**Four-rotor research drone with rotors that tilt in flight**

**Who needs it, and why**
- An integrator is fitting out an indoor flight hall for a university group that studies the control of tilting-rotor drones.
- The group wants all four rotors to tilt outward together.

**Flight**
- Tilt from within 3° of level to at least 45°, or 40° with the payload. The full change takes 20 s at most.
- The tilt holds if its drive loses power.
- Full thrust with level rotors is at least twice the loaded weight.
- Hover for 9 minutes empty and 6 minutes loaded.

**Payload**
- 0.3 kg, in a box of up to 60 x 30 x 30 mm, held by the customer's 10 mm hook-and-loop straps.

**Size and mass**
- The hall's hatch limits it to 750 mm across the turning rotors and 320 mm standing height.
- At most 1.1 kg with its battery, without payload.

**Site**
- Dry hall, 10 to 30 °C, no wind.
- It takes off from and lands on a bare floor that slopes up to 3°, at up to 0.4 m/s.
- It works with the site's 2.4 GHz hand transmitter. A kill switch and a safe response to lost signal are required.

**Service**
- A student can change a damaged arm with hand tools and no soldering.

**Volume, cost and maker**
- Two a year.
- A middle-priced product: spare parts within days matter more than the last saving.
- The maker is a small prototype metal shop. It can't pay for moulds or dies, and one fitter builds the whole machine.

## Design

**What the brief asks in numbers**

My first mass estimate is 0.85 kg. Adding up the pieces with the battery gives about 0.97 kg, so I size on that: 9.5 N empty and 12.5 N loaded. Lift falls with the cosine of the tilt. Hover therefore asks 2.4 N of each rotor when level, 4.2 N at 55° empty, and 4.4 N at 45° loaded. A landing at 0.5 m/s brings 0.16 J, which I allow to peak at 300 N under the machine.

**1. Tilt whole arms, with one drive**

- A servo at each rotor would put four drives at the tips, and one failure would leave the thrust lopsided.
- A servo at each arm root would have to hold 7 N x 0.14 m = 0.98 N m, and the four would have to agree.
- I hinge four arms on the body and join them to one central hub. The hub slides vertically, so one drive moves all four equally.

**2. Two parallel links for each arm**

- One ball-ended link for each arm would leave the hub free to tilt and turn. Parallel pairs let it only shift, so the screw rod fixed in it needs no key against turning.
- The hinges lie 57.5 mm from the centre, the arm balls 63.5 mm further out and the rotors 140 mm beyond the hinges. The hub's balls sit at 19 mm.
- Links of 135 mm give a stroke of 82 mm for 60° of swing. With 125 mm links the level position would pull the hub into the rod's guide.
- Full thrust asks 4 x 7 x 140 / 63.5 = 62 N at the slide. Halving the ball distance would double that, beyond the drive's 70 N.

**3. Rotors and spacing**

- 254 mm propellers on 1,600 rpm/V outrunners give 5.6 N steady and 7 N peak each, 28 N in all.
- Level, neighbouring discs clear each other by 25 mm. At 55° about 13 mm is left and at 60° about 6 mm, so 60° is the hard stop and 55° the flight limit.

**4. A self-locking screw**

- A rack would need a brake or constant current. A linear actuator with 82 mm of stroke is longer than the 51 mm deep keel.
- An M3 thread has a lead angle of 3.4°, well under the friction angle of brass on steel (about 8.5° at a friction of 0.15), so it holds unpowered.
- The nut turns and the rod does not. The screw needs about 0.31 N mm for each newton.
- The N20 gear motor, held to 0.5 A, gives 22 N mm, or 70 N. Its steady 13 N mm gives 40 N at 600 rpm, or 5 mm/s. Hover needs about 30 N plus guide friction.
- Thrust and landing both push the rod up, into a thrust bearing rated at 830 N.

**5. Keep bending out of the thread**

- At 55°, a 5 N difference between opposite rotors pushes the hub sideways with 6.6 N. The links keep the hub upright, so the 3 mm rod bends in an S: 6.6 x 80 / 2 = 264 N mm, or 100 MPa.
- The lowest 111 mm of the rod is therefore smooth. It fills the running land of the bronze guide at the lowest position and stops 1.5 mm below the nut's thread at the highest.
- The rod is 42CrMo4, 215 mm long, with a blunt cap on its upper end.

**6. A body of tubes between two plates**

- Milling the body from solid would turn most of a block into chips. Six 12.7 mm square tubes between 1.21 mm plates form four forks instead.
- Dowel pins line up the forks. Tongues on the lower plate stop the arms at level and at 60°.
- A 19 x 51 mm tube below serves as keel. It houses the tilt drive and boards.

**7. Arms sized by what runs inside**

- Full thrust bends the 12.7 x 1.2 mm tube at the link ball by 7 x 76.5 = 536 N mm, only 3 MPa. The section is set by its 10.3 mm bore, which takes the speed controller and wires.
- Hinges are 4 mm pins in flanged plastic bushes, with 0.2 mm of play a side.

**8. Battery opposite payload**

- The rod needs the centre, so the two-cell 3.3 Ah pack stands on one wing of the tray and the payload on the other. The pack moves the centre of mass about 4 mm one way; the payload brings it about 3 mm to the other side.
- The pack can give 165 A; full thrust takes 80 A.

**9. Wiring and homing**

- Each arm's three wires leave its underside near the hinge, with slack for the swing, and plug into the keel's notch.
- A Hall sensor homes the arms 2° short of the level stop, and the motor's encoder counts from there.

**Making, at two a year**

- Plates, tray, motor plates and nut bars: laser-cut aluminium 6061-T6, then tapped, countersunk or milled where needed.
- Frame tubes, arms and keel: sawn 6063-T6 tube with milled openings, so no corner needs welding.
- Hub, centre block, drive base and cap: milled 6061-T6.
- Adapters, washers, spacers and cross dowels: turned aluminium. Hinge pins: turned stainless steel. Guide: turned bronze. Lead nut and drive tube: brass.
- Gears: turned, then hobbed.
- Centre rod and link couplers: steel, cut to length and threaded.
- Power board: FR4, etched and populated.
- Liners, hooks, tube guard, aerial holder and rod cap: printed PA12; the cap is then tapped. Plugs and grips: laser-cut EPDM.
- Bought: motors, propellers, ball links, carbon tubes, bushes, bearings, feet, gear motor, flight and speed controllers, pack and fasteners.

**Assembly**

1. Set the dowelled tubes on the lower plate, add spacers, sensor and centre block, and bolt on the top plate.
2. Screw on the keel, with the key through the top plate's windows.
3. Build the tilt drive, screw it to the tray, push it up into the keel and screw the tray on.
4. Slide the boards into the keel's rear end and plug both ends.
5. Build each arm on the bench, pin it into its fork and plug it in.
6. Feed the rod up from below, thread first, then fix the hub and screw the cap onto the rod with a drop of glue.
7. Fit the links, the pack and, last, the propellers.

**Check against the brief**

- Tilt range: met by calculation, 2° to 55° empty and to 45° loaded.
- Tilt time: met by calculation, 76 mm at 5 mm/s = 15 s.
- Holding without power: met by calculation; creep under vibration is to be tested.
- Thrust: 28 / 12.5 = 2.2 times the loaded weight, but only 28 / 13.7 = 2.04 times with new legs of 0.13 kg; to be tested on a stand with their weight added.
- Hover: 80% of 3.3 Ah at 14 A gives 11 minutes, and at 21 A 7.5 minutes. Both currents are estimates; to be tested. Power grows with weight to the power 1.5, so legs of 0.13 kg would ask about 17 A and 24 A, and leave 9.3 and 6.6 minutes.
- Payload: met. The wing is 70 x 35 mm, with 35 mm below the arm plugs, and the straps run lengthwise round the tray's ends.
- Width: met, 651 mm at the worst angle, near 5°.
- Height: met, 224 mm to the top of the rod's cap; taller legs make it 224 + 70 = 294 mm.
- Mass: 0.97 kg without the new legs and wider cap, which together may add 1.1 - 0.97 = 0.13 kg at most; to be weighed with them.
- Dry hall: met. The motors and the notch are open, so it must not fly in rain.
- 10 to 30 °C: not shown. The speed controllers sit inside the arm tubes, so their heat has to be measured in a loaded hover at 30 °C.
- Slope: missed. It stands on about 5° by estimate, which is to be tested, but the feet stand only 19 mm from the centre, which is the price of using the hub as landing gear. A slight drift at touchdown could tip it onto turning blades, so before release springy legs must set the feet further out; their reach, and the links' load in a one-footed landing, have to be worked out.
- Landing: missed until those legs are worked out; then to be tested.
- Radio: the flight controller has a 2.4 GHz receiver, a kill switch and a signal-loss failsafe; the buyer must name the protocol of the site's transmitter, which the receiver has to share. The link, the kill switch and the failsafe are then to be tested.
- Arm change: met, with a spare arm that the shop has wired for that corner. With pack and payload off, it takes two ball screws, one plug, two clips and the pin; the two left arms' leads also come out of their hooks.
- Two a year without moulds or dies: met.
- One fitter: met, with seven bench steps and 0.97 kg to handle.
- Spare parts within days: not shown. Suppliers' delivery times have to be asked for, and the shop must stock whatever takes longer.
- Cost: not costed; the parts and the shop's hours must be priced before release.

Trade-offs:

- On the floor, the rotors may start only within 30° of level, where the tips clear by about 22 mm. Parked lower, the blades must be turned across the arms. If the tilt drive dies at 55°, turning tips reach 34 mm below the feet and would break on landing, so the legs must also stand 70 mm taller. A 3° floor takes 228 x tan 3° = 12 mm of that at the tips, which leaves 70 - 34 - 12 = 24 mm for the springs.
- With level arms a bare rod of 275 mm would stand 175 mm above the deck and could injure an eye. The nut needs only 111 + 1.5 + 8 + 82 = 203 mm, so the rod is 215 mm long, and the 12 mm to spare hold a domed cap 16 mm wide. It still stands about 120 mm above the deck, and can bruise. The cap is narrower than an eye socket and could still injure an eye. That stays open: a cap wider than the socket has to be worked out before release, and until it is fitted, whoever bends over the machine must wear safety glasses.
- The model doesn't have the springy, taller legs or the wider cap yet.
- The pack has no protection circuit, so the flight controller must watch its voltage.

design.py (build123d, millimetres) builds the pieces and their assembly, and ends with product, the parts list, where each made piece names the folder of its shop programs. Its other words: bodies: what moves as one, the first standing still; joins: how the copies of a body hold; joints: a tree, each at 0 in the pose drawn; stops: copies that meet at the end of a range; loops: pins that close a linkage; couples: gears, screws, belts and cables; cables: drawn only; order: each copy with the way it comes from, and how far; show: about six seconds of the product at work; in_place: wound, tied or threaded where it sits; yearly: how many are made in a year; spec: the ratings, loads, sizes and flows of such a product; drives: what moves each axis; tools: tool points with their payload; balances: it walks, flies, swims or balances. Part 1 of 3:

FILE: design.py
"""Tilting-rotor quadcopter: four hinged arms that one centre slide swings through eight ball links."""

from math import acos, atan2, cos, degrees, pi, radians, sin, sqrt, tan

from build123d import *


# Stock
TUBE, WALL, TUBE_R = 12.7, 1.2, 0.4
SHEET, PLATE, BAR = 1.21, 2.66, 4.76
HALF = TUBE / 2
M2_CLEAR, M3_CLEAR, M4_CLEAR = 2.4, 3.4, 4.5
LEAD_IN = 0.3

# Body. Its x axis runs along the keel toward the rear right arm, and z = 0 is the height of the hinges.
HEADING = 45
FORK_TIP = 63.5
FORK_GAP = 14.6
FORK_Y = (FORK_GAP + TUBE) / 2
FORK_HALF = FORK_GAP / 2 + TUBE
SHORT_TUBE = FORK_TIP - FORK_HALF
SKIN_Z = HALF + SHEET
DECK = 90
NOTCH_R = 48.7
TONGUE_W, TONGUE_L, TONGUE_LAND = 9, 2, 0.3  # of the lower plate: its top stops an arm at level, and its bevel at full droop
LOCATOR_D, LOCATOR_L, LOCATOR_SEAT, LOCATOR_HOLE = 2, 4, 2, 2.02  # two dowel pins in each tube locate it on the lower plate
LOCATOR_IN, LOCATOR_OUT = 26, 44
BOLT_R = 51
RELIEF_L, RELIEF_W, RELIEF_R = 80, 8, 3  # saves weight in each long tube's underside, which the lower plate covers
SPACER_D, SPACER_BORE, SPACER_L = 6.35, 4.2, 10.25  # carries a frame screw's pull across the tube, faced to suit its bore
SPARE_R, SPARE_D = 44.3, 4
WINDOW_IN, WINDOW_OUT, WINDOW_CUT, WINDOW_R = 3.8, 26.8, 4.5, 2.5
BLOCK_W, BLOCK_L = FORK_GAP - 0.1, 2 * FORK_HALF
TUNNEL_H, TUNNEL_L, TUNNEL_W = 6.5, 26, 8  # room under the centre block
DROP_X, DROP_D, DROP_HOLE = 35.5, 6.5, 1  # the Hall sensor's way down into the keel, which passes its plug
LINER, LINER_PLAY = 0.8, 0.2  # plastic liners keep the wires off the metal's edges
SLEEVE_D, SLEEVE_UP, SLEEVE_CLEAR = 4, 21, 4.3

# Keel and tray
KEEL_L, KEEL_W, KEEL_H, KEEL_WALL = 82.5, 19.05, 50.8, 2
KEEL_Z = -SKIN_Z - KEEL_H / 2
KEEL_FOOT = -SKIN_Z - KEEL_H
KEEL_SCREW_X, KEEL_SCREW_Y = 29, 4.6  # a key reaches them through the top plate's windows
KEEL_SCREWS = [(x * KEEL_SCREW_X, y * KEEL_SCREW_Y) for x in (-1, 1) for y in (-1, 1)]
TRAY_SCREWS = [(x, 0) for x in (-31, -24, 24, 31)]
ROOF_X, ROOF_L, ROOF_W = 15.5, 19, 12.7  # two windows save weight in the keel's top, which the lower plate covers
WELL_PLAY, WELL_R = 0.2, 1.6  # the tilt drive enters through the keel's floor
PORT_L, PORT_H, PORT_Z = 33.5, 14.6, -17.1  # notch in the near wall, under the deck, for the arms' plugs
TRAY_L, TRAY_W, TRAY_R = 70, 89, 4
STRAP_PITCH, STRAP_Y, STRAP_W, STRAP_L, STRAP_R = 20.3, 30, 12.7, 19, 3
SLIT_Y, SLIT_W = 12, 2.8  # for the pack's straps, next to the keel's far wall
PACK_STRAPS = (0, STRAP_PITCH)

# Arms. Their x axis runs outward from the hinge.
HINGE_R = 57.5
DROOP, DROOP_MOST = 55, 60
ARM_L = 127
BALL_X, ROTOR_X = 63.5, 140
ROW_X, ROW_PITCH = 76.2, 12.7
ROW = [ROW_X + k * ROW_PITCH for k in range(4)]
OUTLET_X, OUTLET_L, OUTLET_W, OUTLET_R = 13, 13, 7.4, 2.5  # lets the lead out of the arm's underside
PIN_D, PIN_L, PIN_HOLE, PIN_CHAMFER = 4, 32, 4.03, 0.4
CLIP_GROOVE, CLIP_D, CLIP_T, GROOVE_W = 3.2, 7, 0.6, 0.7  # DIN 6799 3.2
CLIP_Y = FORK_GAP / 2 + WALL + 0.5
BUSH_D, BUSH_L, BUSH_FLANGE, BUSH_T = 5.5, 4, 9.5, 0.75  # flanged bush 4 x 5.5 x 4
DOWEL_HOLE, DOWEL_D = 4.5, 4.54
NUT_BAR_L, NUT_BAR_W, WAIST_L, WAIST_W = 46, 9.5, 30, 4.8  # waisted to save weight
STRIP_START, STRIP_R = 70, 3
STAR_R, LOBE_W, STAR_HOLE = 15.5, 9.5, 10
MOTOR_PCD, MOTOR_PCD_SHORT = 19, 16  # the outrunners' standard cross of four M3; the screws take 3.3 of its 3.6 of thread
MOTOR_HOLES = [(pcd / 2 * cos(radians(a)), pcd / 2 * sin(radians(a))) for a, pcd in zip(range(45, 360, 90), 2 * (MOTOR_PCD_SHORT, MOTOR_PCD))]
PLATE_SINK = 0.4
ESC_X, ESC_L, ESC_W, ESC_H = 85, 30, 9.5, 4.6  # under the nut bar, which cools it; both slide out of the tip with the motor
BULLET_D, BULLET_PITCH, BULLET_Z = 2, 3.1, HALF - WALL - BAR - ESC_H / 2  # the motor's three plugs
RUBBER_T, SQUEEZE = 2, 0.3  # rubber plugs, and their oversize on each side
GRIP_X, GRIP_W, GRIP_H = 66.3, 4.4, 2.6  # rubber clamps the lead next to its solder joints
BOW_X, BOW_Z, ARM_LANE = 23, 3.6, -3.9  # the lead rises in the arm, to leave it at 45 degrees
MAGNET_W, MAGNET_T, MAGNET_Z, MAGNET_OUT = 3, 3, -2.5, 1  # on a side wall of one arm's tail, with a pole toward the Hall sensor
MAGNET_Y = HALF - WALL - MAGNET_W / 2

# Motor, from its mounting face
MOTOR_D, MOTOR_L, MOTOR_BASE = 30, 19.5, 8.3
BASE_RIM, BELL_CAP = 1.7, 1.5  # the rim under the base's windows, and the end cap that is pressed into the can
MOTOR_FACE, MOTOR_WINDOW_W = 3.6, 11
STATOR_D, STATOR_TUBE, STATOR_TOP, STATOR_END = 24, 10, -9.5, -15.5
SHAFT_D, SHAFT_FLAT, SHAFT_UP = 4, 1.6, 14
MOTOR_BEARING_D, MOTOR_BEARING_W = 8, 3

# Propeller adapter, from its lower end
ADAPTER_Z = 3.4
NECK_D, NECK_H, FLANGE_D, FLANGE_Z, SEAT_Z = 11, 4.8, 18, 5.4, 7
PILOT_D, PILOT_Z, STUD_D, ADAPTER_L = 7.95, 14, 6, 26.2
ADAPTER_BORE, ADAPTER_BORE_L, GRUB_Z = 4.02, 12, 2.5
STUD_CHAMFER, PROP_NUT_FLATS, PROP_NUT_H, PROP_NUT_R = 0.7, 10, 6.2, 1.6
WASHER_D, WASHER_TOP_D, WASHER_H, WASHER_RIM, WASHER_BORE = 18.5, 13, 2.8, 1.2, 6.2

# Propeller: radius, leading edge, trailing edge, height of the chord, thickness
PROP_HUB_D, PROP_HUB_H, PROP_BORE, PROP_PITCH, ROOT_ANGLE = 20, 10, 8, 140, 33
PROP_SEAM_Z, SEAM = 6.5, 0.3
BLADE = [(5, 4.5, -7, 5.1, 3.2), (14, 7.2, -9.2, 6.5, 3), (26, 11, -11, 8.8, 2.6), (45, 14.5, -11.6, 9.7, 2.2), (65, 14.8, -10.5, 9.4, 1.9),
         (85, 14.3, -8.3, 8.4, 1.6), (103, 12.9, -6, 7, 1.3), (115, 10.6, -4.7, 5.9, 1.1), (122, 7.6, -4.3, 5.1, 0.9), (127, 1.5, -4, 4.5, 0.6)]
BLADE_ANGLES = [86, 83, 99, 83]
CORNERS = ["rear right", "rear left", "front left", "front right"]

# Links and hub
LINK_L = 135
BALL_D, BALL_Y, BALL_L, BALL_FOOT, BALL_NECK = 6, 4.4, 6.7, 6, 3.8
LINK_Y = HALF + BALL_Y
EYE_D, EYE_W, SHANK_D, SOCKET_L, SOCKET_THREAD = 9.4, 3.4, 5.2, 18, 11
COUPLER_D, COUPLER_L, COUPLER_THREAD, COUPLER_IN = 2.2, 24, 8, 7.5  # the socket's nylon locks the thread, and half turns set a link's length
ROD_END = SOCKET_L + 8
LINK_D, LINK_BORE = 3, 2.3
HUB_L, HUB_H, HUB_FILLET, HUB_BALL_R = 50.8, 10, 5, 19
ROD_D, ROD_L, ROD_PITCH, ROD_FOOT = 3, 215, 0.5, 1.5
ROD_CAP_D, ROD_CAP_H, ROD_CAP_DEPTH, ROD_CAP_R = 16, 14, 10, 6  # stays clear of the lead nut at the lowest position
ROD_PLAIN, ROD_SEAT, ROD_CHAMFER = 111, 3.03, 0.5  # the rod is smooth wherever it is bent: from the hub up through its guide
POCKET_R, POCKET_D, POCKET_DEPTH = 9, 7.8, 8.5  # saves weight under each lobe; the centre block has two of them
FOOT_D, FOOT_TIP, FOOT_H, FOOT_R, FOOT_SEAT, FOOT_SINK = 10, 7.8, 5, 1.5, 10.4, 2  # rubber, under the hub's lobes

# Tilt drive, from the tray's top, all of it
MODULE, TEETH, GEAR_W, BACKLASH = 0.5, 20, 3, 0.05
GEAR_X = -MODULE * TEETH
GEAR_ROOM, PINION_ROOM = 11.8, 7.8
THRUST_BORE, THRUST_D, THRUST_H, THRUST_WASHER, THRUST_EASE, THRUST_SEAT = 5, 10, 4, 1.1, 0.2, 10.05  # thrust ball bearing F5-10M
DRIVE_FRONT, DRIVE_REAR, DRIVE_W = -19.2, 7.7, 14.4
DRIVE_SCREWS = [(x, y) for x in (DRIVE_FRONT + 2, DRIVE_REAR - 2) for y in (2 - DRIVE_W / 2, DRIVE_W / 2 - 2)]
GEAR_COLLAR, COLLAR_H, END_PLAY = 8.4, 0.5, 0.1
LEDGE = 3
GEAR_Z = LEDGE + THRUST_H + COLLAR_H
BASE_H = GEAR_Z + GEAR_W + COLLAR_H
CAP_BUSH_D, CAP_BUSH_L = 7, 3  # plain bush 5 x 7 x 3
CAP_H, CAP_LOW, CAP_STEP, CAP_HOLE = THRUST_H + CAP_BUSH_L, 4.5, -4.8, 2.2
CAP_NOTCH_L, CAP_NOTCH_W, CAP_NOTCH_H = 3, 5, 1.5  # room for the cores that leave the tilt motor's plug
GUIDE_D, GUIDE_SEAT, GUIDE_BELOW, GUIDE_LAND, GUIDE_EASE = 6.02, 6, 18, 16, 3.3
GUIDE_FLANGE, GUIDE_FLANGE_H, GUIDE_PILOT = 8, 2, 8.05
SPINDLE_D, SPINDLE_BORE, SPINDLE_PITCH, SPINDLE_THREAD, SPINDLE_SEAT = 5, 3.2, 0.5, 4.5, 5.03
CUP_D, CUP_H, CUP_Z, CUP_DEPTH, CUP_CLEAR, NUT_THREAD = 7, 7.5, -8.5, 6.3, 7.6, 8  # the sleeve's lower end, from the hinges' height
NUT_L = SKIN_Z + SLEEVE_UP - CUP_Z
SPINDLE_Z = LEDGE + THRUST_WASHER
SPINDLE_L = CUP_Z + SPINDLE_THREAD - KEEL_FOOT - SPINDLE_Z
GUARD_D, GUARD_BORE, GUARD_L = 7.8, 5.8, 30
PINION_HUB_D, PINION_HUB_H, PINION_BORE, PINION_GRUB_Z = 7, 3.4, 3.02, -1.3
N20_W, N20_H, N20_GEARS, N20_CAN, N20_BACK = 12, 10, 9, 15, 32
N20_SHAFT, N20_FLAT, N20_SHAFT_L, N20_BOSS, N20_APART = 3, 1, 10, 4, 9
N20_SEAT, N20_CLEAR, N20_HEAD, N20_SINK = 4.1, 1.8, 3.5, 2.8

# Electrics, with the board's origin in the middle of the flight controller
PACK_L, PACK_W, PACK_H, PACK_X = 69, 25, 47, 12  # a square two-cell pack, on edge behind the keel
PAD_W, PAD_H, PAD_T, PAD_PLACES = 8, 40, 3, (-14, 30)
PACK_Y = KEEL_W / 2 + PAD_T + PACK_W / 2
BAND_W, BAND_T = 10, 0.8
POLE_X, POLE_APART, POLE_L, POLE_PLUS, POLE_MINUS, POLE_CAP, POLE_CAP_H = 26.5, 35, 14, 5, 4, 9, 6
BOARD_X, BOARD_Z, BOARD_T = 28.3, -44.8, 1.6
BOARD_HALF, BOARD_FRONT, BOARD_TOP, BOARD_R, BOARD_HOLE = 10.7, -19.9, 34.3, 1, 2.2
STACK = 16  # flight controller pattern, M2 on 16 x 16
STACK_HOLES = [(x * STACK / 2, y * STACK / 2) for x in (-1, 1) for y in (-1, 1)]
HEXAGON_STANDOFF_M = 2  # thread, major diameter
HEXAGON_STANDOFF_L = 5  # length
HEXAGON_STANDOFF_AF = 4  # width across flats
HEXAGON_STANDOFF_DEPTH = 2.5  # thread depth from each end; half of L where it runs right through
POST_L, STANDOFF_L, STANDOFF_STUD, CONTROLLER_W, CONTROLLER_T = HEXAGON_STANDOFF_L, 4, 4, 20, 1.2
BOARD_Y = KEEL_W / 2 - KEEL_WALL - POST_L
FACE_Y = BOARD_Y - BOARD_T
FEED_X, FEED_ROWS, FEED_HOLE, FEED_D = 7.2, (13.8, 20), 3.2, 4.2  # the pack's plus and minus leads, 12 AWG
MR30_W, MR30_T, MR30_PINS, MR30_HOLE, MR30_BASE, MR30_NOSE, MR30_PLUG = 11.9, 5.3, 3.5, 1.9, 4, 6, 16.5
ARM_COLUMNS, ARM_ROW = [-4.7, 1.3, -16.7, -10.7], PORT_Z - BOARD_Z
TILT_SOCKET_AT, HALL_SOCKET_AT, HEADER_AT = (-16.2, 6.5), (DROP_X - BOARD_X, 27.4), (-8, 0)
HALL_L, HALL_W, HALL_T = 3, 4, 1.5
HALL_AT = (47.1, MAGNET_Y, HALL_L / 2 - HALF)  # on the lower plate, in the magnet's plane of swing and under its axis, where the field falls steeply
# Diameter, colour, beside and over the lead's middle, beside it where the lead lies flat, pin
ARM_WIRES = [(1, "white", 0, 1.15, 0, 1), (2.3, "black", 1.18, 0, 1.68, 0), (2.3, "red", -1.18, 0, -1.68, -1)]
HOOK_L, HOOK_FOOT, HOOK_GAP, HOOK_H, HOOK_T = 7, 3, 6, 2.4, 0.8  # a lead lies flat in its hook, which leaves the pack room to slide under it
LEAD_Z, LANE_X, LANE_Y = -SKIN_Z - HOOK_H / 2, 44.2, -15.7
HOOKS, HOOKED_ARMS = [(-29, LANE_Y, 0), (38.5, 18.2, 135)], ("front left", "rear left")
AERIAL_D, AERIAL_L, AERIAL_SLOPE, AERIAL_AT, COAX_D, COAX_AT = 3, 46, 35, (30.8, 37), 1.1, (-5, -48.5)
HOLDER_L, HOLDER_W, HOLDER_H = 9, 7, 13

SIDES = (1, -1)
ON_Z = (Align.CENTER, Align.CENTER, Align.MIN)
UNDER_Z = (Align.CENTER, Align.CENTER, Align.MAX)


def link_span(droop):
    """How far a link reaches inward and downward with the arms at this angle."""
    inward = HINGE_R + BALL_X * cos(radians(droop)) - HUB_BALL_R
    return inward, sqrt(LINK_L**2 - inward**2)


def hub_drop(droop):
    """Depth of the hub's balls under the hinges."""
    return BALL_X * sin(radians(droop)) + link_span(droop)[1]


HUB_Z = FOOT_H - FOOT_SINK
HINGE_Z = HUB_Z + HUB_H / 2 + hub_drop(DROOP)
TONGUE_R = HINGE_R - HALF * tan(radians(DROOP_MOST / 2))
TONGUE_TIP = TONGUE_R + (SHEET - TONGUE_LAND) / tan(radians(DROOP_MOST))
LOCATORS = [*[(-side * FORK_Y, r) for side in SIDES for r in (-LOCATOR_OUT, LOCATOR_OUT)],
            *[(end * r, end * side * FORK_Y) for end in SIDES for side in SIDES for r in (LOCATOR_IN, LOCATOR_OUT)]]
LINK_SLOPE = degrees(atan2(link_span(DROOP)[1], link_span(DROOP)[0]))
SLIDE_LOW, SLIDE_HIGH = (round(hub_drop(DROOP) - hub_drop(a), 2) for a in (DROOP_MOST, 0))


def turned(profile):
    """A solid of revolution about z from its (radius, z) corners."""
    with BuildPart() as part:
        with BuildSketch(Plane.XZ):
            Polygon(*profile, align=None)
        revolve(axis=Axis.Z)
    return part.part


def tube_section(width, height, wall):
    with BuildSketch() as section:
        RectangleRounded(width, height, TUBE_R)
        Rectangle(width - 2 * wall, height - 2 * wall, mode=Mode.SUBTRACT)
    return section.sketch


def gear_section():
    """Involute teeth of 20 degrees, with one tooth on +x."""
    pitch = MODULE * TEETH / 2
    base, root, tip = pitch * cos(radians(20)), pitch - 1.25 * MODULE, pitch + MODULE
    involute = lambda r: tan(acos(base / r)) - acos(base / r)
    half = lambda r: (pi * MODULE / 2 - BACKLASH) / (2 * pitch) + involute(pitch) - involute(max(r, base))
    at = lambda r, angle: (r * cos(angle), r * sin(angle))
    with BuildSketch() as section:
        with BuildLine():
            for k in range(TEETH):
                a, step = 2 * pi * k / TEETH, 2 * pi / TEETH
                for side in (-1, 1):
                    Line(at(root, a + side * half(root)), at(base, a + side * half(base)))
                    ThreePointArc(*[at(r, a + side * half(r)) for r in (base, pitch, tip)])
                ThreePointArc(at(tip, a - half(tip)), at(tip, a), at(tip, a + half(tip)))
                ThreePointArc(at(root, a + half(root)), at(root, a + step / 2), at(root, a + step - half(root)))
        make_face()
    return section.sketch


# Body


def deck_outline(notch):
    """Outline and bolt holes that both plates share: a square deck with a fork at each corner."""
    with BuildSketch() as deck:
        Rectangle(DECK, DECK, rotation=45)
        Rectangle(2 * FORK_TIP, 2 * FORK_HALF)
        Rectangle(2 * FORK_HALF, 2 * FORK_TIP)
        with PolarLocations(notch + FORK_TIP / 2, 4):
            Rectangle(FORK_TIP, FORK_GAP, mode=Mode.SUBTRACT)
        with PolarLocations(BOLT_R, 4):
            with Locations((0, FORK_Y), (0, -FORK_Y)):
                Circle(M4_CLEAR / 2, mode=Mode.SUBTRACT)
    return deck.sketch


def make_top_plate():
    near, far, cut = WINDOW_IN, WINDOW_OUT, WINDOW_IN + WINDOW_CUT
    with BuildSketch() as window:
        Polygon((cut, near), (far, near), (far, far), (near, far), (near, cut), align=None)
        fillet(window.vertices(), WINDOW_R)
    with BuildPart() as plate:
        with BuildSketch():
            add(deck_outline(NOTCH_R))
            with PolarLocations(0, 4, -HEADING):
                add(window.sketch, mode=Mode.SUBTRACT)
            with PolarLocations(SPARE_R, 4):
                Circle(SPARE_D / 2, mode=Mode.SUBTRACT)
            Circle(SLEEVE_CLEAR / 2, mode=Mode.SUBTRACT)
        extrude(amount=SHEET)
    return plate.part


def make_lower_plate():
    with BuildPart() as plate:
        with BuildSketch():
            add(deck_outline(TONGUE_TIP - TONGUE_L))
            with PolarLocations(TONGUE_TIP - TONGUE_L, 4):
                Rectangle(2 * TONGUE_L, TONGUE_W)
            Circle(CUP_CLEAR / 2, mode=Mode.SUBTRACT)
            with Locations(*KEEL_SCREWS):
                Circle(M2_CLEAR / 2, mode=Mode.SUBTRACT)
            with Locations(*LOCATORS):
                Circle(LOCATOR_HOLE / 2, mode=Mode.SUBTRACT)
            with Locations((DROP_X, 0)):
                Circle(DROP_D / 2, mode=Mode.SUBTRACT)
        extrude(amount=SHEET)
        for angle in range(0, 360, 90):
            with BuildSketch(Plane.XZ.rotated((0, 0, angle))):
                Polygon((TONGUE_R, SHEET), (TONGUE_TIP, TONGUE_LAND), (TONGUE_TIP, SHEET), align=None)
            extrude(amount=TONGUE_W / 2, both=True, mode=Mode.SUBTRACT)
    return plate.part


def frame_tube(start, ends, locators):
    """A square tube from start to the fork's tip, with a pin hole and a bolt hole at each of its fork ends, and two dowel holes below."""
    with BuildPart() as tube:
        extrude(Plane.YZ.offset(start) * tube_section(TUBE, TUBE, WALL), amount=FORK_TIP - start)
        for end in ends:
            with Locations((end * BOLT_R, 0)):
                Cylinder(M4_CLEAR / 2, TUBE, mode=Mode.SUBTRACT)
            with Locations((end * HINGE_R, 0)):
                Cylinder(PIN_HOLE / 2, TUBE, rotation=(90, 0, 0), mode=Mode.SUBTRACT)
        with Locations(*[(x, 0) for x in locators]):
            Cylinder(LOCATOR_SEAT / 2, HALF, align=UNDER_Z, mode=Mode.SUBTRACT)
    return tube.part


def make_long_tube():
    with BuildPart() as tube:
        add(frame_tube(-FORK_TIP, (-1, 1), (-LOCATOR_OUT, LOCATOR_OUT)))
        with BuildSketch():
            RectangleRounded(RELIEF_L, RELIEF_W, RELIEF_R)
        extrude(amount=-HALF, mode=Mode.SUBTRACT)
    return tube.part


def make_short_tube():
    return frame_tube(FORK_HALF, (1,), (LOCATOR_IN, LOCATOR_OUT))


def make_tube_spacer():
    with BuildPart() as spacer:
        Cylinder(SPACER_D / 2, SPACER_L, align=ON_Z)
        Hole(SPACER_BORE / 2)
    return spacer.part


def make_centre_block():
    with BuildPart() as block:
        Box(BLOCK_L, BLOCK_W, TUBE, align=ON_Z)
        Box(TUNNEL_L, BLOCK_W, TUNNEL_H, align=ON_Z, mode=Mode.SUBTRACT)
        Box(BLOCK_L, TUNNEL_W, TUNNEL_H, align=ON_Z, mode=Mode.SUBTRACT)
        Cylinder(BUSH_D / 2, TUBE, align=ON_Z, mode=Mode.SUBTRACT)  # H7
        chamfer(block.edges().filter_by(GeomType.CIRCLE).sort_by(Axis.Z)[0], LEAD_IN)
        with PolarLocations(POCKET_R, 2):
            Cylinder(POCKET_D / 2, TUBE - WALL, align=ON_Z, mode=Mode.SUBTRACT)
    return block.part


def drive_well():
    """The opening in the keel's floor."""
    with BuildSketch() as well:
        with Locations(((DRIVE_FRONT + DRIVE_REAR) / 2, 0)):
            RectangleRounded(DRIVE_REAR - DRIVE_FRONT + 2 * WELL_PLAY, DRIVE_W + 2 * WELL_PLAY, WELL_R)
    return well.sketch


def make_keel():
    """Its origin is the middle of the tube."""
    with BuildPart() as keel:
        extrude(Plane.YZ * tube_section(KEEL_W, KEEL_H, KEEL_WALL), amount=KEEL_L / 2, both=True)
        with BuildSketch(Plane.XY):
            Circle(CUP_CLEAR / 2)
            with Locations(*KEEL_SCREWS):
                Circle(2 / 2)  # M2
            with Locations((DROP_X, 0)):
                Circle(DROP_D / 2)
            with GridLocations(2 * ROOF_X, 0, 2, 1):
                RectangleRounded(ROOF_L, ROOF_W, RELIEF_R)
        extrude(amount=KEEL_H, mode=Mode.SUBTRACT)
        with BuildSketch(Plane.XY):
            add(drive_well())
            with Locations(*TRAY_SCREWS):
                Circle(2 / 2)  # M2
        extrude(amount=-KEEL_H, mode=Mode.SUBTRACT)
        with BuildSketch(Plane.XZ):
            with Locations((BOARD_X, BOARD_Z - KEEL_Z)):
                with Locations(*STACK_HOLES):
                    Circle(M2_CLEAR / 2)
        extrude(amount=-KEEL_W, mode=Mode.SUBTRACT)
        with BuildSketch(Plane.XZ):
            with Locations((KEEL_L / 2, PORT_Z - KEEL_Z)):
                RectangleRounded(2 * PORT_L, PORT_H, WELL_R)
        extrude(amount=KEEL_W, mode=Mode.SUBTRACT)
    return keel.part


def make_drop_grommet():
    """Open on one side, to go round the Hall sensor's lead; its seat squeezes it shut."""
    with BuildPart() as grommet:
        with BuildSketch():
            Circle(DROP_D / 2 + SQUEEZE)
            SlotCenterPoint((0, -DROP_D), (0, 0), DROP_HOLE, mode=Mode.SUBTRACT)
        extrude(amount=RUBBER_T)
    return grommet.part


def make_root_liner():
    """A thin wall round the inside of the arm's outlet."""
    with BuildPart() as liner:
        with BuildSketch():
            for inset, mode in ((LINER_PLAY, Mode.ADD), (LINER_PLAY + LINER, Mode.SUBTRACT)):
                RectangleRounded(OUTLET_L - 2 * inset, OUTLET_W - 2 * inset, OUTLET_R - inset, mode=mode)
        extrude(amount=WALL + 0.4)
    return liner.part


def make_lead_hook():
    """Bonded by its foot under the lower plate, at z = 0; a lead is pushed in past the lip, from -y."""
    half = HOOK_GAP / 2
    with BuildPart() as hook:
        with BuildSketch(Plane.YZ):
            Polygon((half + HOOK_FOOT, 0), (half, 0), (half, -HOOK_H), (-half, -HOOK_H), (-half - HOOK_T, -2), (-half - 2 * HOOK_T, -HOOK_H - HOOK_T),
                    (half + HOOK_FOOT, -HOOK_H - HOOK_T), align=None)
        extrude(amount=HOOK_L / 2, both=True)
    return hook.part


def make_keel_plug():
    """Keeps dust from the tilt drive. It is bonded in: the drive comes out downward, on the tray."""
    with BuildPart() as plug:
        with BuildSketch():
            RectangleRounded(KEEL_W - 2 * (KEEL_WALL - SQUEEZE), KEEL_H - 2 * (KEEL_WALL - SQUEEZE), 1)
        extrude(amount=RUBBER_T)
    return plug.part


def make_rear_plug():
    """Grips the pack's leads and the aerial's, and comes out with a pull on them."""
    with BuildPart() as plug:
        add(make_keel_plug())
        with BuildSketch():
            with Locations(*[(FACE_Y - FEED_D / 2, BOARD_Z + row - KEEL_Z) for row in FEED_ROWS]):
                Circle((FEED_D - SQUEEZE) / 2)
            SlotCenterPoint((-KEEL_W / 2, COAX_AT[1] - KEEL_Z), (COAX_AT[0], COAX_AT[1] - KEEL_Z), DROP_HOLE)
        extrude(amount=RUBBER_T, mode=Mode.SUBTRACT)
    return plug.part


def make_tray():
    with BuildPart() as tray:
        with BuildSketch():
            RectangleRounded(TRAY_L, TRAY_W, TRAY_R)
            with GridLocations(STRAP_PITCH, 2 * STRAP_Y, 3, 2):
                RectangleRounded(STRAP_W, STRAP_L, STRAP_R, mode=Mode.SUBTRACT)
            with Locations(*[(x, SLIT_Y) for x in PACK_STRAPS]):
                SlotOverall(STRAP_W, SLIT_W, mode=Mode.SUBTRACT)
            Circle(GUIDE_SEAT / 2, mode=Mode.SUBTRACT)  # H7
            with Locations(*DRIVE_SCREWS, *TRAY_SCREWS):
                Circle(M2_CLEAR / 2, mode=Mode.SUBTRACT)
        extrude(amount=PLATE)
    return tray.part


# Arms


def make_arm():
    with BuildPart() as arm:
        extrude(Plane.YZ.offset(-HALF) * tube_section(TUBE, TUBE, WALL), amount=ARM_L)
        with BuildSketch(Plane.XZ):
            Circle(BUSH_D / 2)  # H7
            with Locations((BALL_X, 0)):
                Circle(DOWEL_HOLE / 2)  # H7
        extrude(amount=HALF, both=True, mode=Mode.SUBTRACT)
        chamfer(arm.edges().filter_by(GeomType.CIRCLE).filter_by(lambda e: e.radius > 1 and abs(e.center().Y) > HALF - 0.01), LEAD_IN)
        with Locations((ROW[0], 0), (ROW[-1], 0)):
            Cylinder(M4_CLEAR / 2, HALF, align=ON_Z, mode=Mode.SUBTRACT)
        with BuildSketch():
            with Locations((OUTLET_X, 0)):
                RectangleRounded(OUTLET_L, OUTLET_W, OUTLET_R)
        extrude(amount=-HALF, mode=Mode.SUBTRACT)
    return arm.part


def make_hinge_pin():
    with BuildPart() as pin:
        Cylinder(PIN_D / 2, PIN_L)
        chamfer(pin.edges().filter_by(GeomType.CIRCLE), PIN_CHAMFER)
        for side in (-1, 1):
            with BuildSketch(Plane.XY.offset(side * (CLIP_Y + CLIP_T / 2))):
                Circle(PIN_D)
                Circle(CLIP_GROOVE / 2, mode=Mode.SUBTRACT)
            extrude(amount=GROOVE_W / 2, both=True, mode=Mode.SUBTRACT)
    return pin.part


def make_cross_dowel():
    with BuildPart() as dowel:
        Cylinder(DOWEL_D / 2, TUBE)
        chamfer(dowel.edges().filter_by(GeomType.CIRCLE), LEAD_IN)
        Hole(2.5 / 2)  # M2.5
    return dowel.part


def make_wire_grip():
    """Its notch presses the lead against the arm's floor."""
    with BuildPart() as grip:
        with BuildSketch():
            RectangleRounded(TUBE - 2 * (WALL - SQUEEZE), TUBE - 2 * (WALL - SQUEEZE), 1)
            with Locations((0, WALL - HALF)):
                RectangleRounded(GRIP_W, 2 * GRIP_H, 1, mode=Mode.SUBTRACT)
        extrude(amount=RUBBER_T)
    return grip.part


def make_nut_bar():
    with BuildPart() as bar:
        with BuildSketch():
            RectangleRounded(NUT_BAR_L, NUT_BAR_W, 2)
            with GridLocations(ROW[-1] - ROW[0], 0, 2, 1):
                Circle(4 / 2, mode=Mode.SUBTRACT)  # M4
            with GridLocations(0, NUT_BAR_W, 1, 2):
                SlotOverall(WAIST_L, NUT_BAR_W - WAIST_W, mode=Mode.SUBTRACT)
        extrude(amount=BAR)
    return bar.part


def make_motor_plate():
    """Its origin is on the motor's axis."""
    strip = ROTOR_X - STRIP_START
    with BuildPart() as plate:
        with BuildSketch() as outline:
            for angle in (45, 135):
                Rectangle(3 * STAR_R, LOBE_W, rotation=angle)
            Circle(STAR_R, mode=Mode.INTERSECT)
            Polygon((0, 0), (-STAR_R * cos(pi / 4), STAR_R * sin(pi / 4)), (-STAR_R - 1, HALF), (-strip, HALF),
                    (-strip, -HALF), (-STAR_R - 1, -HALF), (-STAR_R * cos(pi / 4), -STAR_R * sin(pi / 4)), align=None)
            fillet(outline.vertices().group_by(Axis.X)[0], STRIP_R)
            fillet(outline.vertices().filter_by(lambda v: Vector(v).length < LOBE_W or abs(v.X + STAR_R + 1) < 0.01), STRIP_R)
            fillet(outline.vertices().filter_by(lambda v: abs(Vector(v).length - STAR_R) < 0.01 and v.X > -LOBE_W), 2)
            Circle(STAR_HOLE / 2, mode=Mode.SUBTRACT)
        extrude(amount=PLATE)
        with Locations((0, 0, PLATE)):
            with PolarLocations(MOTOR_PCD / 2, 4, 45):
                CounterSinkHole(M3_CLEAR / 2, M3_CLEAR / 2 + PLATE_SINK, PLATE, 90)
            with Locations(*[(x - ROTOR_X, 0) for x in ROW]):
                CounterSinkHole(M4_CLEAR / 2, M4_CLEAR / 2 + PLATE_SINK, PLATE, 90)
    return plate.part


def make_propeller_adapter():
    with BuildPart() as adapter:
        add(turned([(0, 0), (NECK_D / 2 - LEAD_IN, 0), (NECK_D / 2, LEAD_IN), (NECK_D / 2, NECK_H), (FLANGE_D / 2, FLANGE_Z), (FLANGE_D / 2, SEAT_Z),
                    (PILOT_D / 2, SEAT_Z), (PILOT_D / 2, PILOT_Z - 1), (STUD_D / 2, PILOT_Z), (STUD_D / 2, ADAPTER_L - STUD_CHAMFER),
                    (STUD_D / 2 - STUD_CHAMFER, ADAPTER_L), (0, ADAPTER_L)]))
        add(turned([(0, 0), (SHAFT_D / 2 + LEAD_IN, 0), (ADAPTER_BORE / 2, LEAD_IN), (ADAPTER_BORE / 2, ADAPTER_BORE_L), (0, ADAPTER_BORE_L + 1.2)]), mode=Mode.SUBTRACT)
        with Locations((0, 0, GRUB_Z)):
            Cylinder(3 / 2, NECK_D, rotation=(0, 90, 0), align=ON_Z, mode=Mode.SUBTRACT)  # M3 set screw
    return adapter.part


def make_reverse_adapter():
    """The same, with a left-hand thread for the clockwise rotors."""
    return make_propeller_adapter()


def make_propeller_washer():
    return turned([(WASHER_BORE / 2, 0), (WASHER_D / 2, 0), (WASHER_D / 2, WASHER_RIM), (WASHER_TOP_D / 2, WASHER_H), (WASHER_BORE / 2, WASHER_H)])


def make_propeller_nut():
    """A hexagon with a rounded crown."""
    with BuildPart() as nut:
        Cylinder(PROP_NUT_FLATS / 2 + 0.6, PROP_NUT_H, align=ON_Z)
        fillet(nut.edges().group_by(Axis.Z)[-1], PROP_NUT_R)
        chamfer(nut.edges().group_by(Axis.Z)[0], 0.5)
        add(hex_socket(PROP_NUT_FLATS, PROP_NUT_H, PROP_NUT_H), mode=Mode.INTERSECT)
        Hole(STUD_D / 2)
    return nut.part


def make_propeller():
    """Turns anticlockwise, seen from above."""
    with BuildPart() as blade:
        for radius, lead, trail, height, thick in BLADE:
            slope = min(PROP_PITCH / (2 * pi * radius), tan(radians(ROOT_ANGLE)))
            at = lambda share, rise: (y := lead + (trail - lead) * share, height + y * slope + rise * thick * sqrt(1 + slope**2))
            with BuildSketch(Plane.YZ.offset(radius)):
                with BuildLine():
                    Spline(at(0, 0), at(0.08, 0.4), at(0.35, 0.68), at(0.7, 0.48), at(1, 0))
                    Spline(at(1, 0), at(0.7, -0.2), at(0.35, -0.3), at(0.08, -0.22), at(0, 0))
                make_face()
        loft()
    with BuildPart() as propeller:
        Cylinder(PROP_HUB_D / 2, PROP_HUB_H, align=ON_Z)
        chamfer(propeller.edges().filter_by(GeomType.CIRCLE), LEAD_IN)
        with Locations((0, 0, PROP_SEAM_Z)):
            Cylinder(PROP_HUB_D / 2 + SEAM / 2, SEAM)  # the mould's parting line
        with PolarLocations(0, 2):
            add(blade.part)
        Hole(PROP_BORE / 2, 2 * PROP_HUB_H)
    return propeller.part


def make_reverse_propeller():
    with BuildPart() as propeller:
        add(make_propeller())
        mirror(about=Plane.XZ, mode=Mode.REPLACE)
    return propeller.part


def make_motor_base():
    with BuildPart() as base:
        Cylinder(MOTOR_D / 2 - SEAM, MOTOR_BASE, align=UNDER_Z)
        chamfer(base.edges().group_by(Axis.Z)[-1], LEAD_IN)
        with Locations((0, 0, -MOTOR_BASE)):
            Cylinder(MOTOR_D / 2, BASE_RIM, align=ON_Z)
        with Locations((0, 0, -MOTOR_FACE)):
            Cylinder(MOTOR_D / 2 - 1.5, MOTOR_BASE, align=UNDER_Z, mode=Mode.SUBTRACT)
        with BuildSketch():
            with PolarLocations(MOTOR_D / 4, 4):
                Polygon((0, 0), (MOTOR_D / 4, -MOTOR_WINDOW_W / 2 - 1), (MOTOR_D / 4, MOTOR_WINDOW_W / 2 + 1), align=None)
        extrude(amount=BASE_RIM - MOTOR_BASE, mode=Mode.SUBTRACT)
        Cylinder(STATOR_TUBE / 2, -STATOR_END, align=UNDER_Z)
        Hole(SHAFT_D / 2 + 1, MOTOR_L)
        with Locations((0, 0, -MOTOR_BEARING_W / 2), (0, 0, STATOR_END + MOTOR_BEARING_W / 2)):
            Cylinder(MOTOR_BEARING_D / 2, MOTOR_BEARING_W, mode=Mode.SUBTRACT)
        with Locations(*MOTOR_HOLES):
            Hole(3 / 2, MOTOR_FACE)  # M3
    return base.part


def make_motor_stator():
    with BuildPart() as stator:
        with Locations((0, 0, (STATOR_TOP + STATOR_END) / 2 + 1)):
            Cylinder(STATOR_D / 2 - 1, STATOR_TOP - STATOR_END + 4)
        with Locations((0, 0, STATOR_END)):
            Cylinder(STATOR_D / 2, STATOR_TOP - STATOR_END, align=ON_Z)
        with PolarLocations(STATOR_D / 2, 12, 15):
            Box(10, 0.9, 2 * MOTOR_L, mode=Mode.SUBTRACT)
        Cylinder(STATOR_TUBE / 2, 2 * MOTOR_L, mode=Mode.SUBTRACT)
    return stator.part


def make_motor_bearing():
    with BuildPart() as bearing:
        Cylinder(MOTOR_BEARING_D / 2, MOTOR_BEARING_W)
        Hole(SHAFT_D / 2 + 0.02)
    return bearing.part


def make_motor_bell():
    rim, floor = -MOTOR_BASE - 0.4, BELL_CAP - MOTOR_L
    with BuildPart() as bell:
        add(turned([(SHAFT_D / 2, -MOTOR_L), (MOTOR_D / 2 - 0.8, -MOTOR_L), (MOTOR_D / 2, 0.8 - MOTOR_L),
                    (MOTOR_D / 2, floor - SEAM), (MOTOR_D / 2 - SEAM, floor), (MOTOR_D / 2, floor + SEAM), (MOTOR_D / 2, rim), (MOTOR_D / 2 - 1, rim),
                    (MOTOR_D / 2 - 1, floor), (3, floor), (3, STATOR_END - 0.1), (SHAFT_D / 2, STATOR_END - 0.1)]))
        with BuildSketch(Plane.XY.offset(STATOR_END)):
            with PolarLocations(STATOR_D / 2 + 0.3, 14):
                Rectangle(1.9, 4.2, align=(Align.MIN, Align.CENTER))
        extrude(amount=STATOR_TOP - STATOR_END)
        with Locations((0, 0, floor)):
            with PolarLocations(8.5, 5):
                Hole(3, 2)
    return bell.part


def make_motor_shaft():
    """With its clip over the upper bearing, and a flat toward +x."""
    with BuildPart() as shaft:
        add(turned([(0, -MOTOR_L), (SHAFT_D / 2, -MOTOR_L), (SHAFT_D / 2, 0.1), (3, 0.1), (3, 0.7), (SHAFT_D / 2, 0.7),
                    (SHAFT_D / 2, SHAFT_UP - LEAD_IN), (SHAFT_D / 2 - LEAD_IN, SHAFT_UP), (0, SHAFT_UP)]))
        with Locations((SHAFT_FLAT, 0, ADAPTER_Z)):
            Box(SHAFT_D, SHAFT_D, 2 * GRUB_Z, align=(Align.MIN, Align.CENTER, Align.MIN), mode=Mode.SUBTRACT)
    return shaft.part


# Links and hub


def make_hub():
    with BuildPart() as hub:
        with BuildSketch() as cross:
            Rectangle(HUB_L, TUBE)
            Rectangle(TUBE, HUB_L)
            fillet(cross.vertices().filter_by(lambda v: Vector(v).length < TUBE), HUB_FILLET)
        extrude(amount=HUB_H)
        with Locations((0, 0, HUB_H)):
            CounterSinkHole(ROD_SEAT / 2, ROD_SEAT / 2 + LEAD_IN, HUB_H - ROD_FOOT, 90)
        with PolarLocations(HUB_BALL_R, 4):
            Cylinder(FOOT_SEAT / 2, FOOT_SINK, align=ON_Z, mode=Mode.SUBTRACT)
        with PolarLocations(POCKET_R, 4):
            Cylinder(POCKET_D / 2, POCKET_DEPTH, align=ON_Z, mode=Mode.SUBTRACT)
        with Locations((0, 0, HUB_H / 2)):
            with PolarLocations(HUB_BALL_R, 4):
                Cylinder(2.5 / 2, TUBE, rotation=(90, 0, 0), mode=Mode.SUBTRACT)  # M2.5
            with PolarLocations(0, 1, 45):
                Cylinder(3 / 2, TUBE, rotation=(0, 90, 0), align=ON_Z, mode=Mode.SUBTRACT)  # M3 set screw
    return hub.part


def make_centre_rod():
    """Stands on z = 0, and is threaded M3 from ROD_PLAIN up."""
    with BuildPart() as rod:
        Cylinder(ROD_D / 2, ROD_L, align=ON_Z)
        chamfer(rod.edges().filter_by(GeomType.CIRCLE), ROD_CHAMFER)
    return rod.part


def make_rod_cap():
    """Blunts the rod's upper end. Its mouth is z = 0."""
    with BuildPart() as cap:
        Cylinder(ROD_CAP_D / 2, ROD_CAP_H, align=ON_Z)
        fillet(cap.edges().group_by(Axis.Z)[-1], ROD_CAP_R)
        fillet(cap.edges().group_by(Axis.Z)[0], 1)
        Cylinder(ROD_D / 2, ROD_CAP_DEPTH, align=ON_Z, mode=Mode.SUBTRACT)  # M3
    return cap.part


def make_link_ball():
    """Stands on its foot at z = 0."""
    with BuildPart() as ball:
        add(turned([(0, 0), (BALL_FOOT / 2, 0), (BALL_FOOT / 2, 0.6), (BALL_NECK / 2, 1.6), (BALL_NECK / 2, BALL_L), (0, BALL_L)]))
        with Locations((0, 0, BALL_Y)):
            Sphere(BALL_D / 2)
        with Locations((0, 0, BALL_L)):
            Box(BALL_D, BALL_D, BALL_D, align=ON_Z, mode=Mode.SUBTRACT)
            Hole(2.6 / 2, BALL_L)
    return ball.part


def make_link_socket():
    """The ball's centre is the origin, and the shank points along +x."""
    with BuildPart() as socket:
        with BuildSketch():
            with BuildLine():
                ThreePointArc((1.2, EYE_D / 2 - 0.15), (-EYE_D / 2, 0), (1.2, 0.15 - EYE_D / 2))
                Polyline((1.2, 0.15 - EYE_D / 2), (EYE_D, -1.8), (EYE_D, 1.8), (1.2, EYE_D / 2 - 0.15))
            make_face()
        extrude(amount=EYE_W / 2, both=True)
        fillet(socket.edges().filter_by(Axis.Z, reverse=True), 0.6)
        with Locations(Rot(0, 90, 0)):
            add(turned([(0, 4.5), (1.5, 4.5), (SHANK_D / 2, 8), (SHANK_D / 2, SOCKET_L - LEAD_IN), (SHANK_D / 2 - LEAD_IN, SOCKET_L), (0, SOCKET_L)]))
        Sphere(BALL_D / 2 + 0.03, mode=Mode.SUBTRACT)
        with Locations(Plane.YZ.offset(SOCKET_L)):
            Hole(2.5 / 2, SOCKET_THREAD)
    return socket.part


def make_link_coupler():
    """Wire with a rolled M2.5 thread from z = 0."""
    return turned([(0, 0), (2.5 / 2, 0), (2.5 / 2, COUPLER_THREAD), (COUPLER_D / 2, COUPLER_THREAD), (COUPLER_D / 2, COUPLER_L), (0, COUPLER_L)])


def make_link_tube():
    with BuildPart() as tube:
        Cylinder(LINK_D / 2, LINK_L - 2 * ROD_END)
        Hole(LINK_BORE / 2)
    return tube.part


# Tilt drive


def make_guide_sleeve():
    """Pressed into the tray, whose top is z = 0. It takes the hub's side load on the rod's smooth part, and its flange centres the drive base."""
    end, outside, flange = -PLATE - GUIDE_BELOW, GUIDE_D / 2, GUIDE_FLANGE / 2
    return turned([(ROD_SEAT / 2 + LEAD_IN, end), (outside - LEAD_IN, end), (outside, end + LEAD_IN), (outside, 0), (flange, 0), (flange, GUIDE_FLANGE_H - LEAD_IN),
                   (flange - LEAD_IN, GUIDE_FLANGE_H), (GUIDE_EASE / 2, GUIDE_FLANGE_H), (GUIDE_EASE / 2, end + GUIDE_LAND), (ROD_SEAT / 2, end + GUIDE_LAND - 0.1),
                   (ROD_SEAT / 2, end + LEAD_IN)])


def drive_outline():
    with BuildSketch() as outline:
        with Locations(((DRIVE_FRONT + DRIVE_REAR) / 2, 0)):
            RectangleRounded(DRIVE_REAR - DRIVE_FRONT, DRIVE_W, WELL_R)
    return outline.sketch


def cap_notch():
    """Across the drive cap's upper rear edge."""
    with BuildSketch() as notch:
        with Locations((DRIVE_REAR, 0)):
            RectangleRounded(2 * CAP_NOTCH_L, CAP_NOTCH_W, WELL_R)
    return notch.sketch


def make_drive_base():
    with BuildPart() as base:
        extrude(drive_outline(), amount=BASE_H)
        with Locations((0, 0, BASE_H)):
            with Locations((0, 0), (GEAR_X, 0)):
                Hole(GEAR_ROOM / 2, BASE_H - LEDGE - THRUST_H)
            with Locations((0, 0, LEDGE + THRUST_H - BASE_H)):
                CounterSinkHole(THRUST_SEAT / 2, THRUST_SEAT / 2 + LEAD_IN, THRUST_H, 90)
            Hole(GUIDE_PILOT / 2, BASE_H)
            with Locations((GEAR_X, 0)):
                Hole(PINION_ROOM / 2, BASE_H)
            with Locations(*DRIVE_SCREWS):
                Hole(2 / 2, BASE_H)  # M2, from both faces
    return base.part


def make_drive_cap():
    """Its motor face, on the low part, is the N20's: a boss of 4 between two M1.6 at 9."""
    with BuildPart() as cap:
        extrude(drive_outline(), amount=CAP_H)
        with Locations((CAP_STEP, 0, CAP_LOW)):
            Box(-DRIVE_FRONT, DRIVE_W, CAP_H, align=(Align.MAX, Align.CENTER, Align.MIN), mode=Mode.SUBTRACT)
        with Locations(Rot(180, 0, 0)):
            CounterSinkHole(THRUST_SEAT / 2, THRUST_SEAT / 2 + LEAD_IN, THRUST_H, 90)
            Hole(CAP_BUSH_D / 2, CAP_H)  # H7
            with Locations((GEAR_X, 0)):
                Hole(N20_SEAT / 2, CAP_H)
                with GridLocations(0, N20_APART, 1, 2):
                    CounterBoreHole(N20_CLEAR / 2, N20_HEAD / 2, N20_SINK, CAP_H)
            with Locations(*DRIVE_SCREWS):
                Hole(CAP_HOLE / 2, CAP_H)
        chamfer(cap.edges().group_by(Axis.Z)[-1].filter_by(GeomType.CIRCLE).sort_by(SortBy.RADIUS)[-1], LEAD_IN)
        extrude(Plane.XY.offset(CAP_H) * cap_notch(), amount=-CAP_NOTCH_H, mode=Mode.SUBTRACT)
    return cap.part


def make_lead_nut():
    """The brass sleeve over the deck. Its upper end is the M3 nut, and its cup screws onto the drive tube. Fingers can turn it when the pack is off."""
    bore, thread_z = SPINDLE_BORE / 2, NUT_L - NUT_THREAD
    return turned([(SPINDLE_D / 2, 0), (CUP_D / 2, 0), (CUP_D / 2, CUP_H), (SLEEVE_D / 2, CUP_H), (SLEEVE_D / 2, NUT_L - 0.2), (SLEEVE_D / 2 - 0.2, NUT_L), (ROD_D / 2, NUT_L),
                   (ROD_D / 2, thread_z), (bore, thread_z), (bore, CUP_DEPTH + 0.5), (SPINDLE_D / 2, CUP_DEPTH)])


def make_drive_tube():
    """Threaded M5 x 0.5 at its upper end."""
    with BuildPart() as tube:
        Cylinder(SPINDLE_D / 2, SPINDLE_L, align=ON_Z)
        Hole(SPINDLE_BORE / 2)
    return tube.part


def make_nut_gear():
    """The teeth start at z = 0; a collar on each side bears on a thrust bearing."""
    with BuildPart() as gear:
        extrude(gear_section(), amount=GEAR_W)
        with Locations((0, 0, -COLLAR_H)):
            Cylinder(GEAR_COLLAR / 2, GEAR_W + 2 * COLLAR_H - END_PLAY, align=ON_Z)
        Hole(SPINDLE_SEAT / 2)
    return gear.part


def make_tube_guard():
    """Keeps the tilt motor's cable off the turning tube."""
    with BuildPart() as guard:
        Cylinder(GUARD_D / 2, GUARD_L, align=ON_Z)
        Hole(GUARD_BORE / 2)
    return guard.part


def make_pinion():
    """The teeth start at z = 0, over the hub."""
    with BuildPart() as pinion:
        extrude(gear_section(), amount=GEAR_W)
        Cylinder(PINION_HUB_D / 2, PINION_HUB_H, align=UNDER_Z)
        Hole(PINION_BORE / 2)
        with Locations((0, 0, PINION_GRUB_Z)):
            Cylinder(2 / 2, PINION_HUB_D, rotation=(0, 90, 0), align=ON_Z, mode=Mode.SUBTRACT)  # M2 set screw
    return pinion.part


def make_housing_washer():
    """The fixed part of a thrust bearing, with its balls in their cage."""
    with BuildPart() as washer:
        Cylinder(THRUST_D / 2, THRUST_WASHER, align=ON_Z)
        Cylinder(THRUST_D / 2 - THRUST_EASE, THRUST_H - THRUST_WASHER, align=ON_Z)
        Hole((THRUST_BORE + THRUST_EASE) / 2)
    return washer.part


def make_shaft_washer():
    """The turning part of a thrust bearing, in its place over the fixed part."""
    with BuildPart() as washer:
        with Locations((0, 0, THRUST_H)):
            Cylinder((THRUST_D - THRUST_EASE) / 2, THRUST_WASHER, align=UNDER_Z)
        Hole(THRUST_BORE / 2 + 0.01)
    return washer.part


def make_tilt_motor():
    """The gearbox's front is z = 0, and the shaft points to +z."""
    end = -N20_GEARS - N20_CAN
    with BuildPart() as motor:
        Box(N20_W, N20_H, 1.5, align=UNDER_Z)
        with Locations((0, 0, 1 - N20_GEARS)):
            Box(N20_W, N20_H, 1, align=UNDER_Z)
        with Locations((N20_W / 2 - 1.1, 1.1 - N20_H / 2, -0.5), (1.1 - N20_W / 2, N20_H / 2 - 1.1, -0.5)):
            Cylinder(1, N20_GEARS - 1, align=UNDER_Z)
        with Locations((-1.8, -1.8, 0.8 - N20_GEARS)):
            Cylinder(2.9, 3.2, align=ON_Z)
        Cylinder(N20_BOSS / 2, 0.8, align=ON_Z)
        Cylinder(N20_SHAFT / 2 + 0.03, 4, mode=Mode.SUBTRACT)
        with GridLocations(N20_APART, 0, 2, 1):
            Cylinder(0.8, 4, mode=Mode.SUBTRACT)
        with BuildSketch(Plane.XY.offset(-N20_GEARS)):
            Circle(N20_W / 2)
            Rectangle(N20_W + 1, N20_H, mode=Mode.INTERSECT)
        extrude(amount=-N20_CAN)
        with Locations((0, 0, end)):
            Cylinder(2.5, 2, align=UNDER_Z)
        with Locations((0, 0, end - 2)):
            Box(N20_W, N20_H, 1, align=UNDER_Z)  # encoder board
            Cylinder(0.5, 4, align=UNDER_Z)
        with Locations((0, 0, -N20_BACK)):
            Cylinder(3.8, 3, align=ON_Z)  # encoder magnet
    return motor.part


def make_tilt_motor_shaft():
    with BuildPart() as shaft:
        with Locations((0, 0, -4.5)):
            Cylinder(N20_SHAFT / 2, N20_SHAFT_L + 4.5, align=ON_Z)
            Cylinder(3.2, 2.8, align=ON_Z)  # the gearbox's last wheel
        with Locations((0, N20_FLAT, 1)):
            Box(N20_SHAFT, N20_SHAFT, N20_SHAFT_L, align=(Align.CENTER, Align.MIN, Align.MIN), mode=Mode.SUBTRACT)
    return shaft.part


# Electrics


def make_power_board():
    with BuildPart() as board:
        with BuildSketch():
            with Locations(((BOARD_FRONT + BOARD_HALF) / 2, (BOARD_TOP - BOARD_HALF) / 2)):
                RectangleRounded(BOARD_HALF - BOARD_FRONT, BOARD_TOP + BOARD_HALF, BOARD_R)
            with Locations(*STACK_HOLES):
                Circle(BOARD_HOLE / 2, mode=Mode.SUBTRACT)
            with Locations(*[(FEED_X, row) for row in FEED_ROWS]):
                Circle(FEED_HOLE / 2, mode=Mode.SUBTRACT)
            with Locations(*[(column, ARM_ROW) for column in ARM_COLUMNS]):
                with GridLocations(0, MR30_PINS, 1, 3):
                    Circle(MR30_HOLE / 2, mode=Mode.SUBTRACT)
        extrude(amount=BOARD_T)
    return board.part

def make_flight_controller():
    with BuildPart() as controller:
        with BuildSketch():
            RectangleRounded(CONTROLLER_W + 1, CONTROLLER_W + 1, 2)
            with Locations(*STACK_HOLES):
                Circle(BOARD_HOLE / 2, mode=Mode.SUBTRACT)
        extrude(amount=CONTROLLER_T)
        with Locations((0, 0, CONTROLLER_T)):
            Box(7, 7, 1, align=ON_Z)  # processor
            with Locations((0, 7), (0, -7), (-7, 0)):
                Box(3, 3, 0.9, align=ON_Z)  # inertial sensor, barometer, radio
            with Locations((7, COAX_AT[1] - BOARD_Z)):
                Cylinder(1, 1.5, align=ON_Z)  # U.FL socket, with the aerial's plug on it
        with Locations((8, 0)):
            Box(5, 7.5, 2.5, align=UNDER_Z)  # micro USB socket
    return controller.part


def make_stack_header():
    with BuildPart() as header:
        Box(3, 8, STANDOFF_L, align=ON_Z)
    return header.part


def mr30_section(shrink):
    """The keyed section of an MR30: two corners are cut off."""
    with BuildSketch() as section:
        Rectangle(MR30_T - 2 * shrink, MR30_W - 2 * shrink)
        chamfer(section.vertices().group_by(Axis.Y)[-1], 1.4 - shrink / 2)
    return section.sketch


def make_arm_socket():
    with BuildPart() as socket:
        extrude(mr30_section(0), amount=MR30_BASE)
        extrude(mr30_section(0.58), amount=MR30_BASE + MR30_NOSE - 0.2)
    return socket.part


def make_arm_plug():
    """Its mouth is at the origin."""
    with BuildPart() as plug:
        extrude(mr30_section(0), amount=MR30_PLUG)
        extrude(mr30_section(0.6), amount=MR30_NOSE, mode=Mode.SUBTRACT)
    return plug.part


def make_signal_socket(poles):
    """JST SH, with its mouth toward -x."""
    with BuildPart() as socket:
        with Locations((-0.45, 0)):
            Box(4.3, poles + 2, 2.9, align=ON_Z)
        with Locations((-1.1, 0, 1.6)):
            Box(3, poles + 0.8, 1.8, mode=Mode.SUBTRACT)
    return socket.part


def make_signal_plug(poles):
    with BuildPart() as plug:
        with Locations((-1.1, 0, 1.6)):
            Box(3, poles + 0.84, 1.84)
        with Locations((-3.4, 0, 1.6)):
            Box(1.6, poles + 1.8, 2.4)
    return plug.part


def make_bullet_plug(d, length, cap, height):
    """A sprung pin under an insulating cap, whose underside is z = 0."""
    return turned([(0, -length), (d / 2 - 0.4, -length), (d / 2 + 0.02, 0.6 - length), (d / 2 + 0.02, 0), (cap / 2, 0), (cap / 2, height - 0.4), (cap / 2 - 0.4, height), (0, height)])


def make_aerial():
    """A whip in its guide tube, along z."""
    with BuildPart() as aerial:
        Cylinder(AERIAL_D / 2, AERIAL_L, align=ON_Z)
        fillet(aerial.edges().sort_by(Axis.Z)[-1], 1)
    return aerial.part


AERIAL_SEAT = Pos(0, 0, -HOLDER_H / 2) * Rot(-90 - AERIAL_SLOPE, 0, 0)


def make_aerial_holder():
    """Bonded under the tray, at z = 0; it points the aerial down and out, away from the metal."""
    with BuildPart() as holder:
        Box(HOLDER_W, HOLDER_L, HOLDER_H, align=UNDER_Z)
        fillet(holder.edges().filter_by(Axis.Z), 1)
        with Locations(AERIAL_SEAT):
            Cylinder(AERIAL_D / 2 + LINER_PLAY, 2 * HOLDER_H, mode=Mode.SUBTRACT)
    return holder.part


def soft_block(length, width, height, edge):
    with BuildPart() as block:
        Box(length, width, height, align=ON_Z)
        fillet(block.edges(), edge)
    return block.part


def make_battery():
    """The hard case, with its two sockets in the +y face."""
    with BuildPart() as pack:
        add(soft_block(PACK_L, PACK_W, PACK_H, 1.5))
        for d, side in ((POLE_PLUS, -1), (POLE_MINUS, 1)):
            with Locations(Pos(POLE_X, 0, (PACK_H + side * POLE_APART) / 2) * sideways(PACK_W / 2)):
                Hole(d / 2, POLE_L + 1)
    return pack.part


def make_battery_pad():
    """Holds the pack off the keel and its screws."""
    return soft_block(PAD_W, PAD_T, PAD_H, 0.2)


def make_battery_strap():
    """Round the pack and the tray's bridge between two slots; the tray's top is z = 0."""
    inner, outer = PACK_Y - PACK_W / 2, PACK_Y + PACK_W / 2
    with BuildPart() as strap:
        with BuildSketch(Plane.YZ):
            held = Polygon((inner, PACK_H), (inner, 0), (inner, -PLATE), (STRAP_Y - STRAP_L / 2 + 1, -PLATE), (outer, 0), (outer, PACK_H), align=None)
            offset(amount=BAND_T)
            add(held, mode=Mode.SUBTRACT)
        extrude(amount=BAND_W / 2, both=True)
    return strap.part


def make_speed_controller():
    """With three sockets for the motor in its +x end."""
    with BuildPart() as controller:
        add(soft_block(ESC_L, ESC_W, ESC_H, 0.5))
        with Locations(Plane.YZ.offset(ESC_L / 2)):
            with Locations(*[(y * BULLET_PITCH, ESC_H / 2) for y in (-1, 0, 1)]):
                Hole(BULLET_D / 2, 6.5)
    return controller.part


def make_hall_sensor():
    return soft_block(HALL_L, HALL_W, HALL_T, 0.1)


# Standard parts

HEADS = {2: (3.8, 1.5), 2.5: (4.5, 2), 3: (5.7, 2), 4: (7.6, 2.5)}  # head, key


def shank(d, length):
    return [(0, -length), (0.38 * d, -length), (d / 2, 0.12 * d - length), (d / 2, 0)]


def hex_socket(key, top, depth):
    with BuildPart() as socket:
        with BuildSketch(Plane.XY.offset(top)):
            RegularPolygon(key / 2, 6, major_radius=False)
        extrude(amount=-depth)
    return socket.part


def make_cap_screw(d, length):
    head, key = HEADS[d]
    with BuildPart() as screw:
        add(turned([*shank(d, length), (head / 2, 0), (head / 2, 0.9 * d), (head / 2 - 0.08 * d, d), (0, d)]))
        add(hex_socket(key, d, 0.55 * d), mode=Mode.SUBTRACT)
    return screw.part


def domed_screw(d, length, head, rim, crown, height):
    with BuildPart() as screw:
        with BuildSketch(Plane.XZ):
            with BuildLine():
                Polyline((crown / 2, height), (0, height), *shank(d, length), (head / 2, 0), (head / 2, rim))
                RadiusArc((head / 2, rim), (crown / 2, height), -0.55 * head)
            make_face()
        revolve(axis=Axis.Z)
    return screw.part


def make_button_screw(d, length):
    head, key = HEADS[d]
    with BuildPart() as screw:
        add(domed_screw(d, length, head, 0.08 * d, 0.8 * d, 0.55 * d))
        add(hex_socket(key, 0.55 * d, 0.33 * d), mode=Mode.SUBTRACT)
    return screw.part


def make_pan_screw(d, length):
    with BuildPart() as screw:
        add(domed_screw(d, length, 2 * d, 0.36 * d, 1.2 * d, 0.8 * d))
        with Locations((0, 0, 0.8 * d)):
            for angle in (0, 90):
                Box(d, 0.22 * d, 0.9 * d, rotation=(0, 0, angle), mode=Mode.SUBTRACT)
    return screw.part


def make_set_screw(d, length):
    with BuildPart() as screw:
        add(turned([*shank(d, length), (0, 0)]))
        add(hex_socket(d / 2, 0, 0.39 * length), mode=Mode.SUBTRACT)
    return screw.part
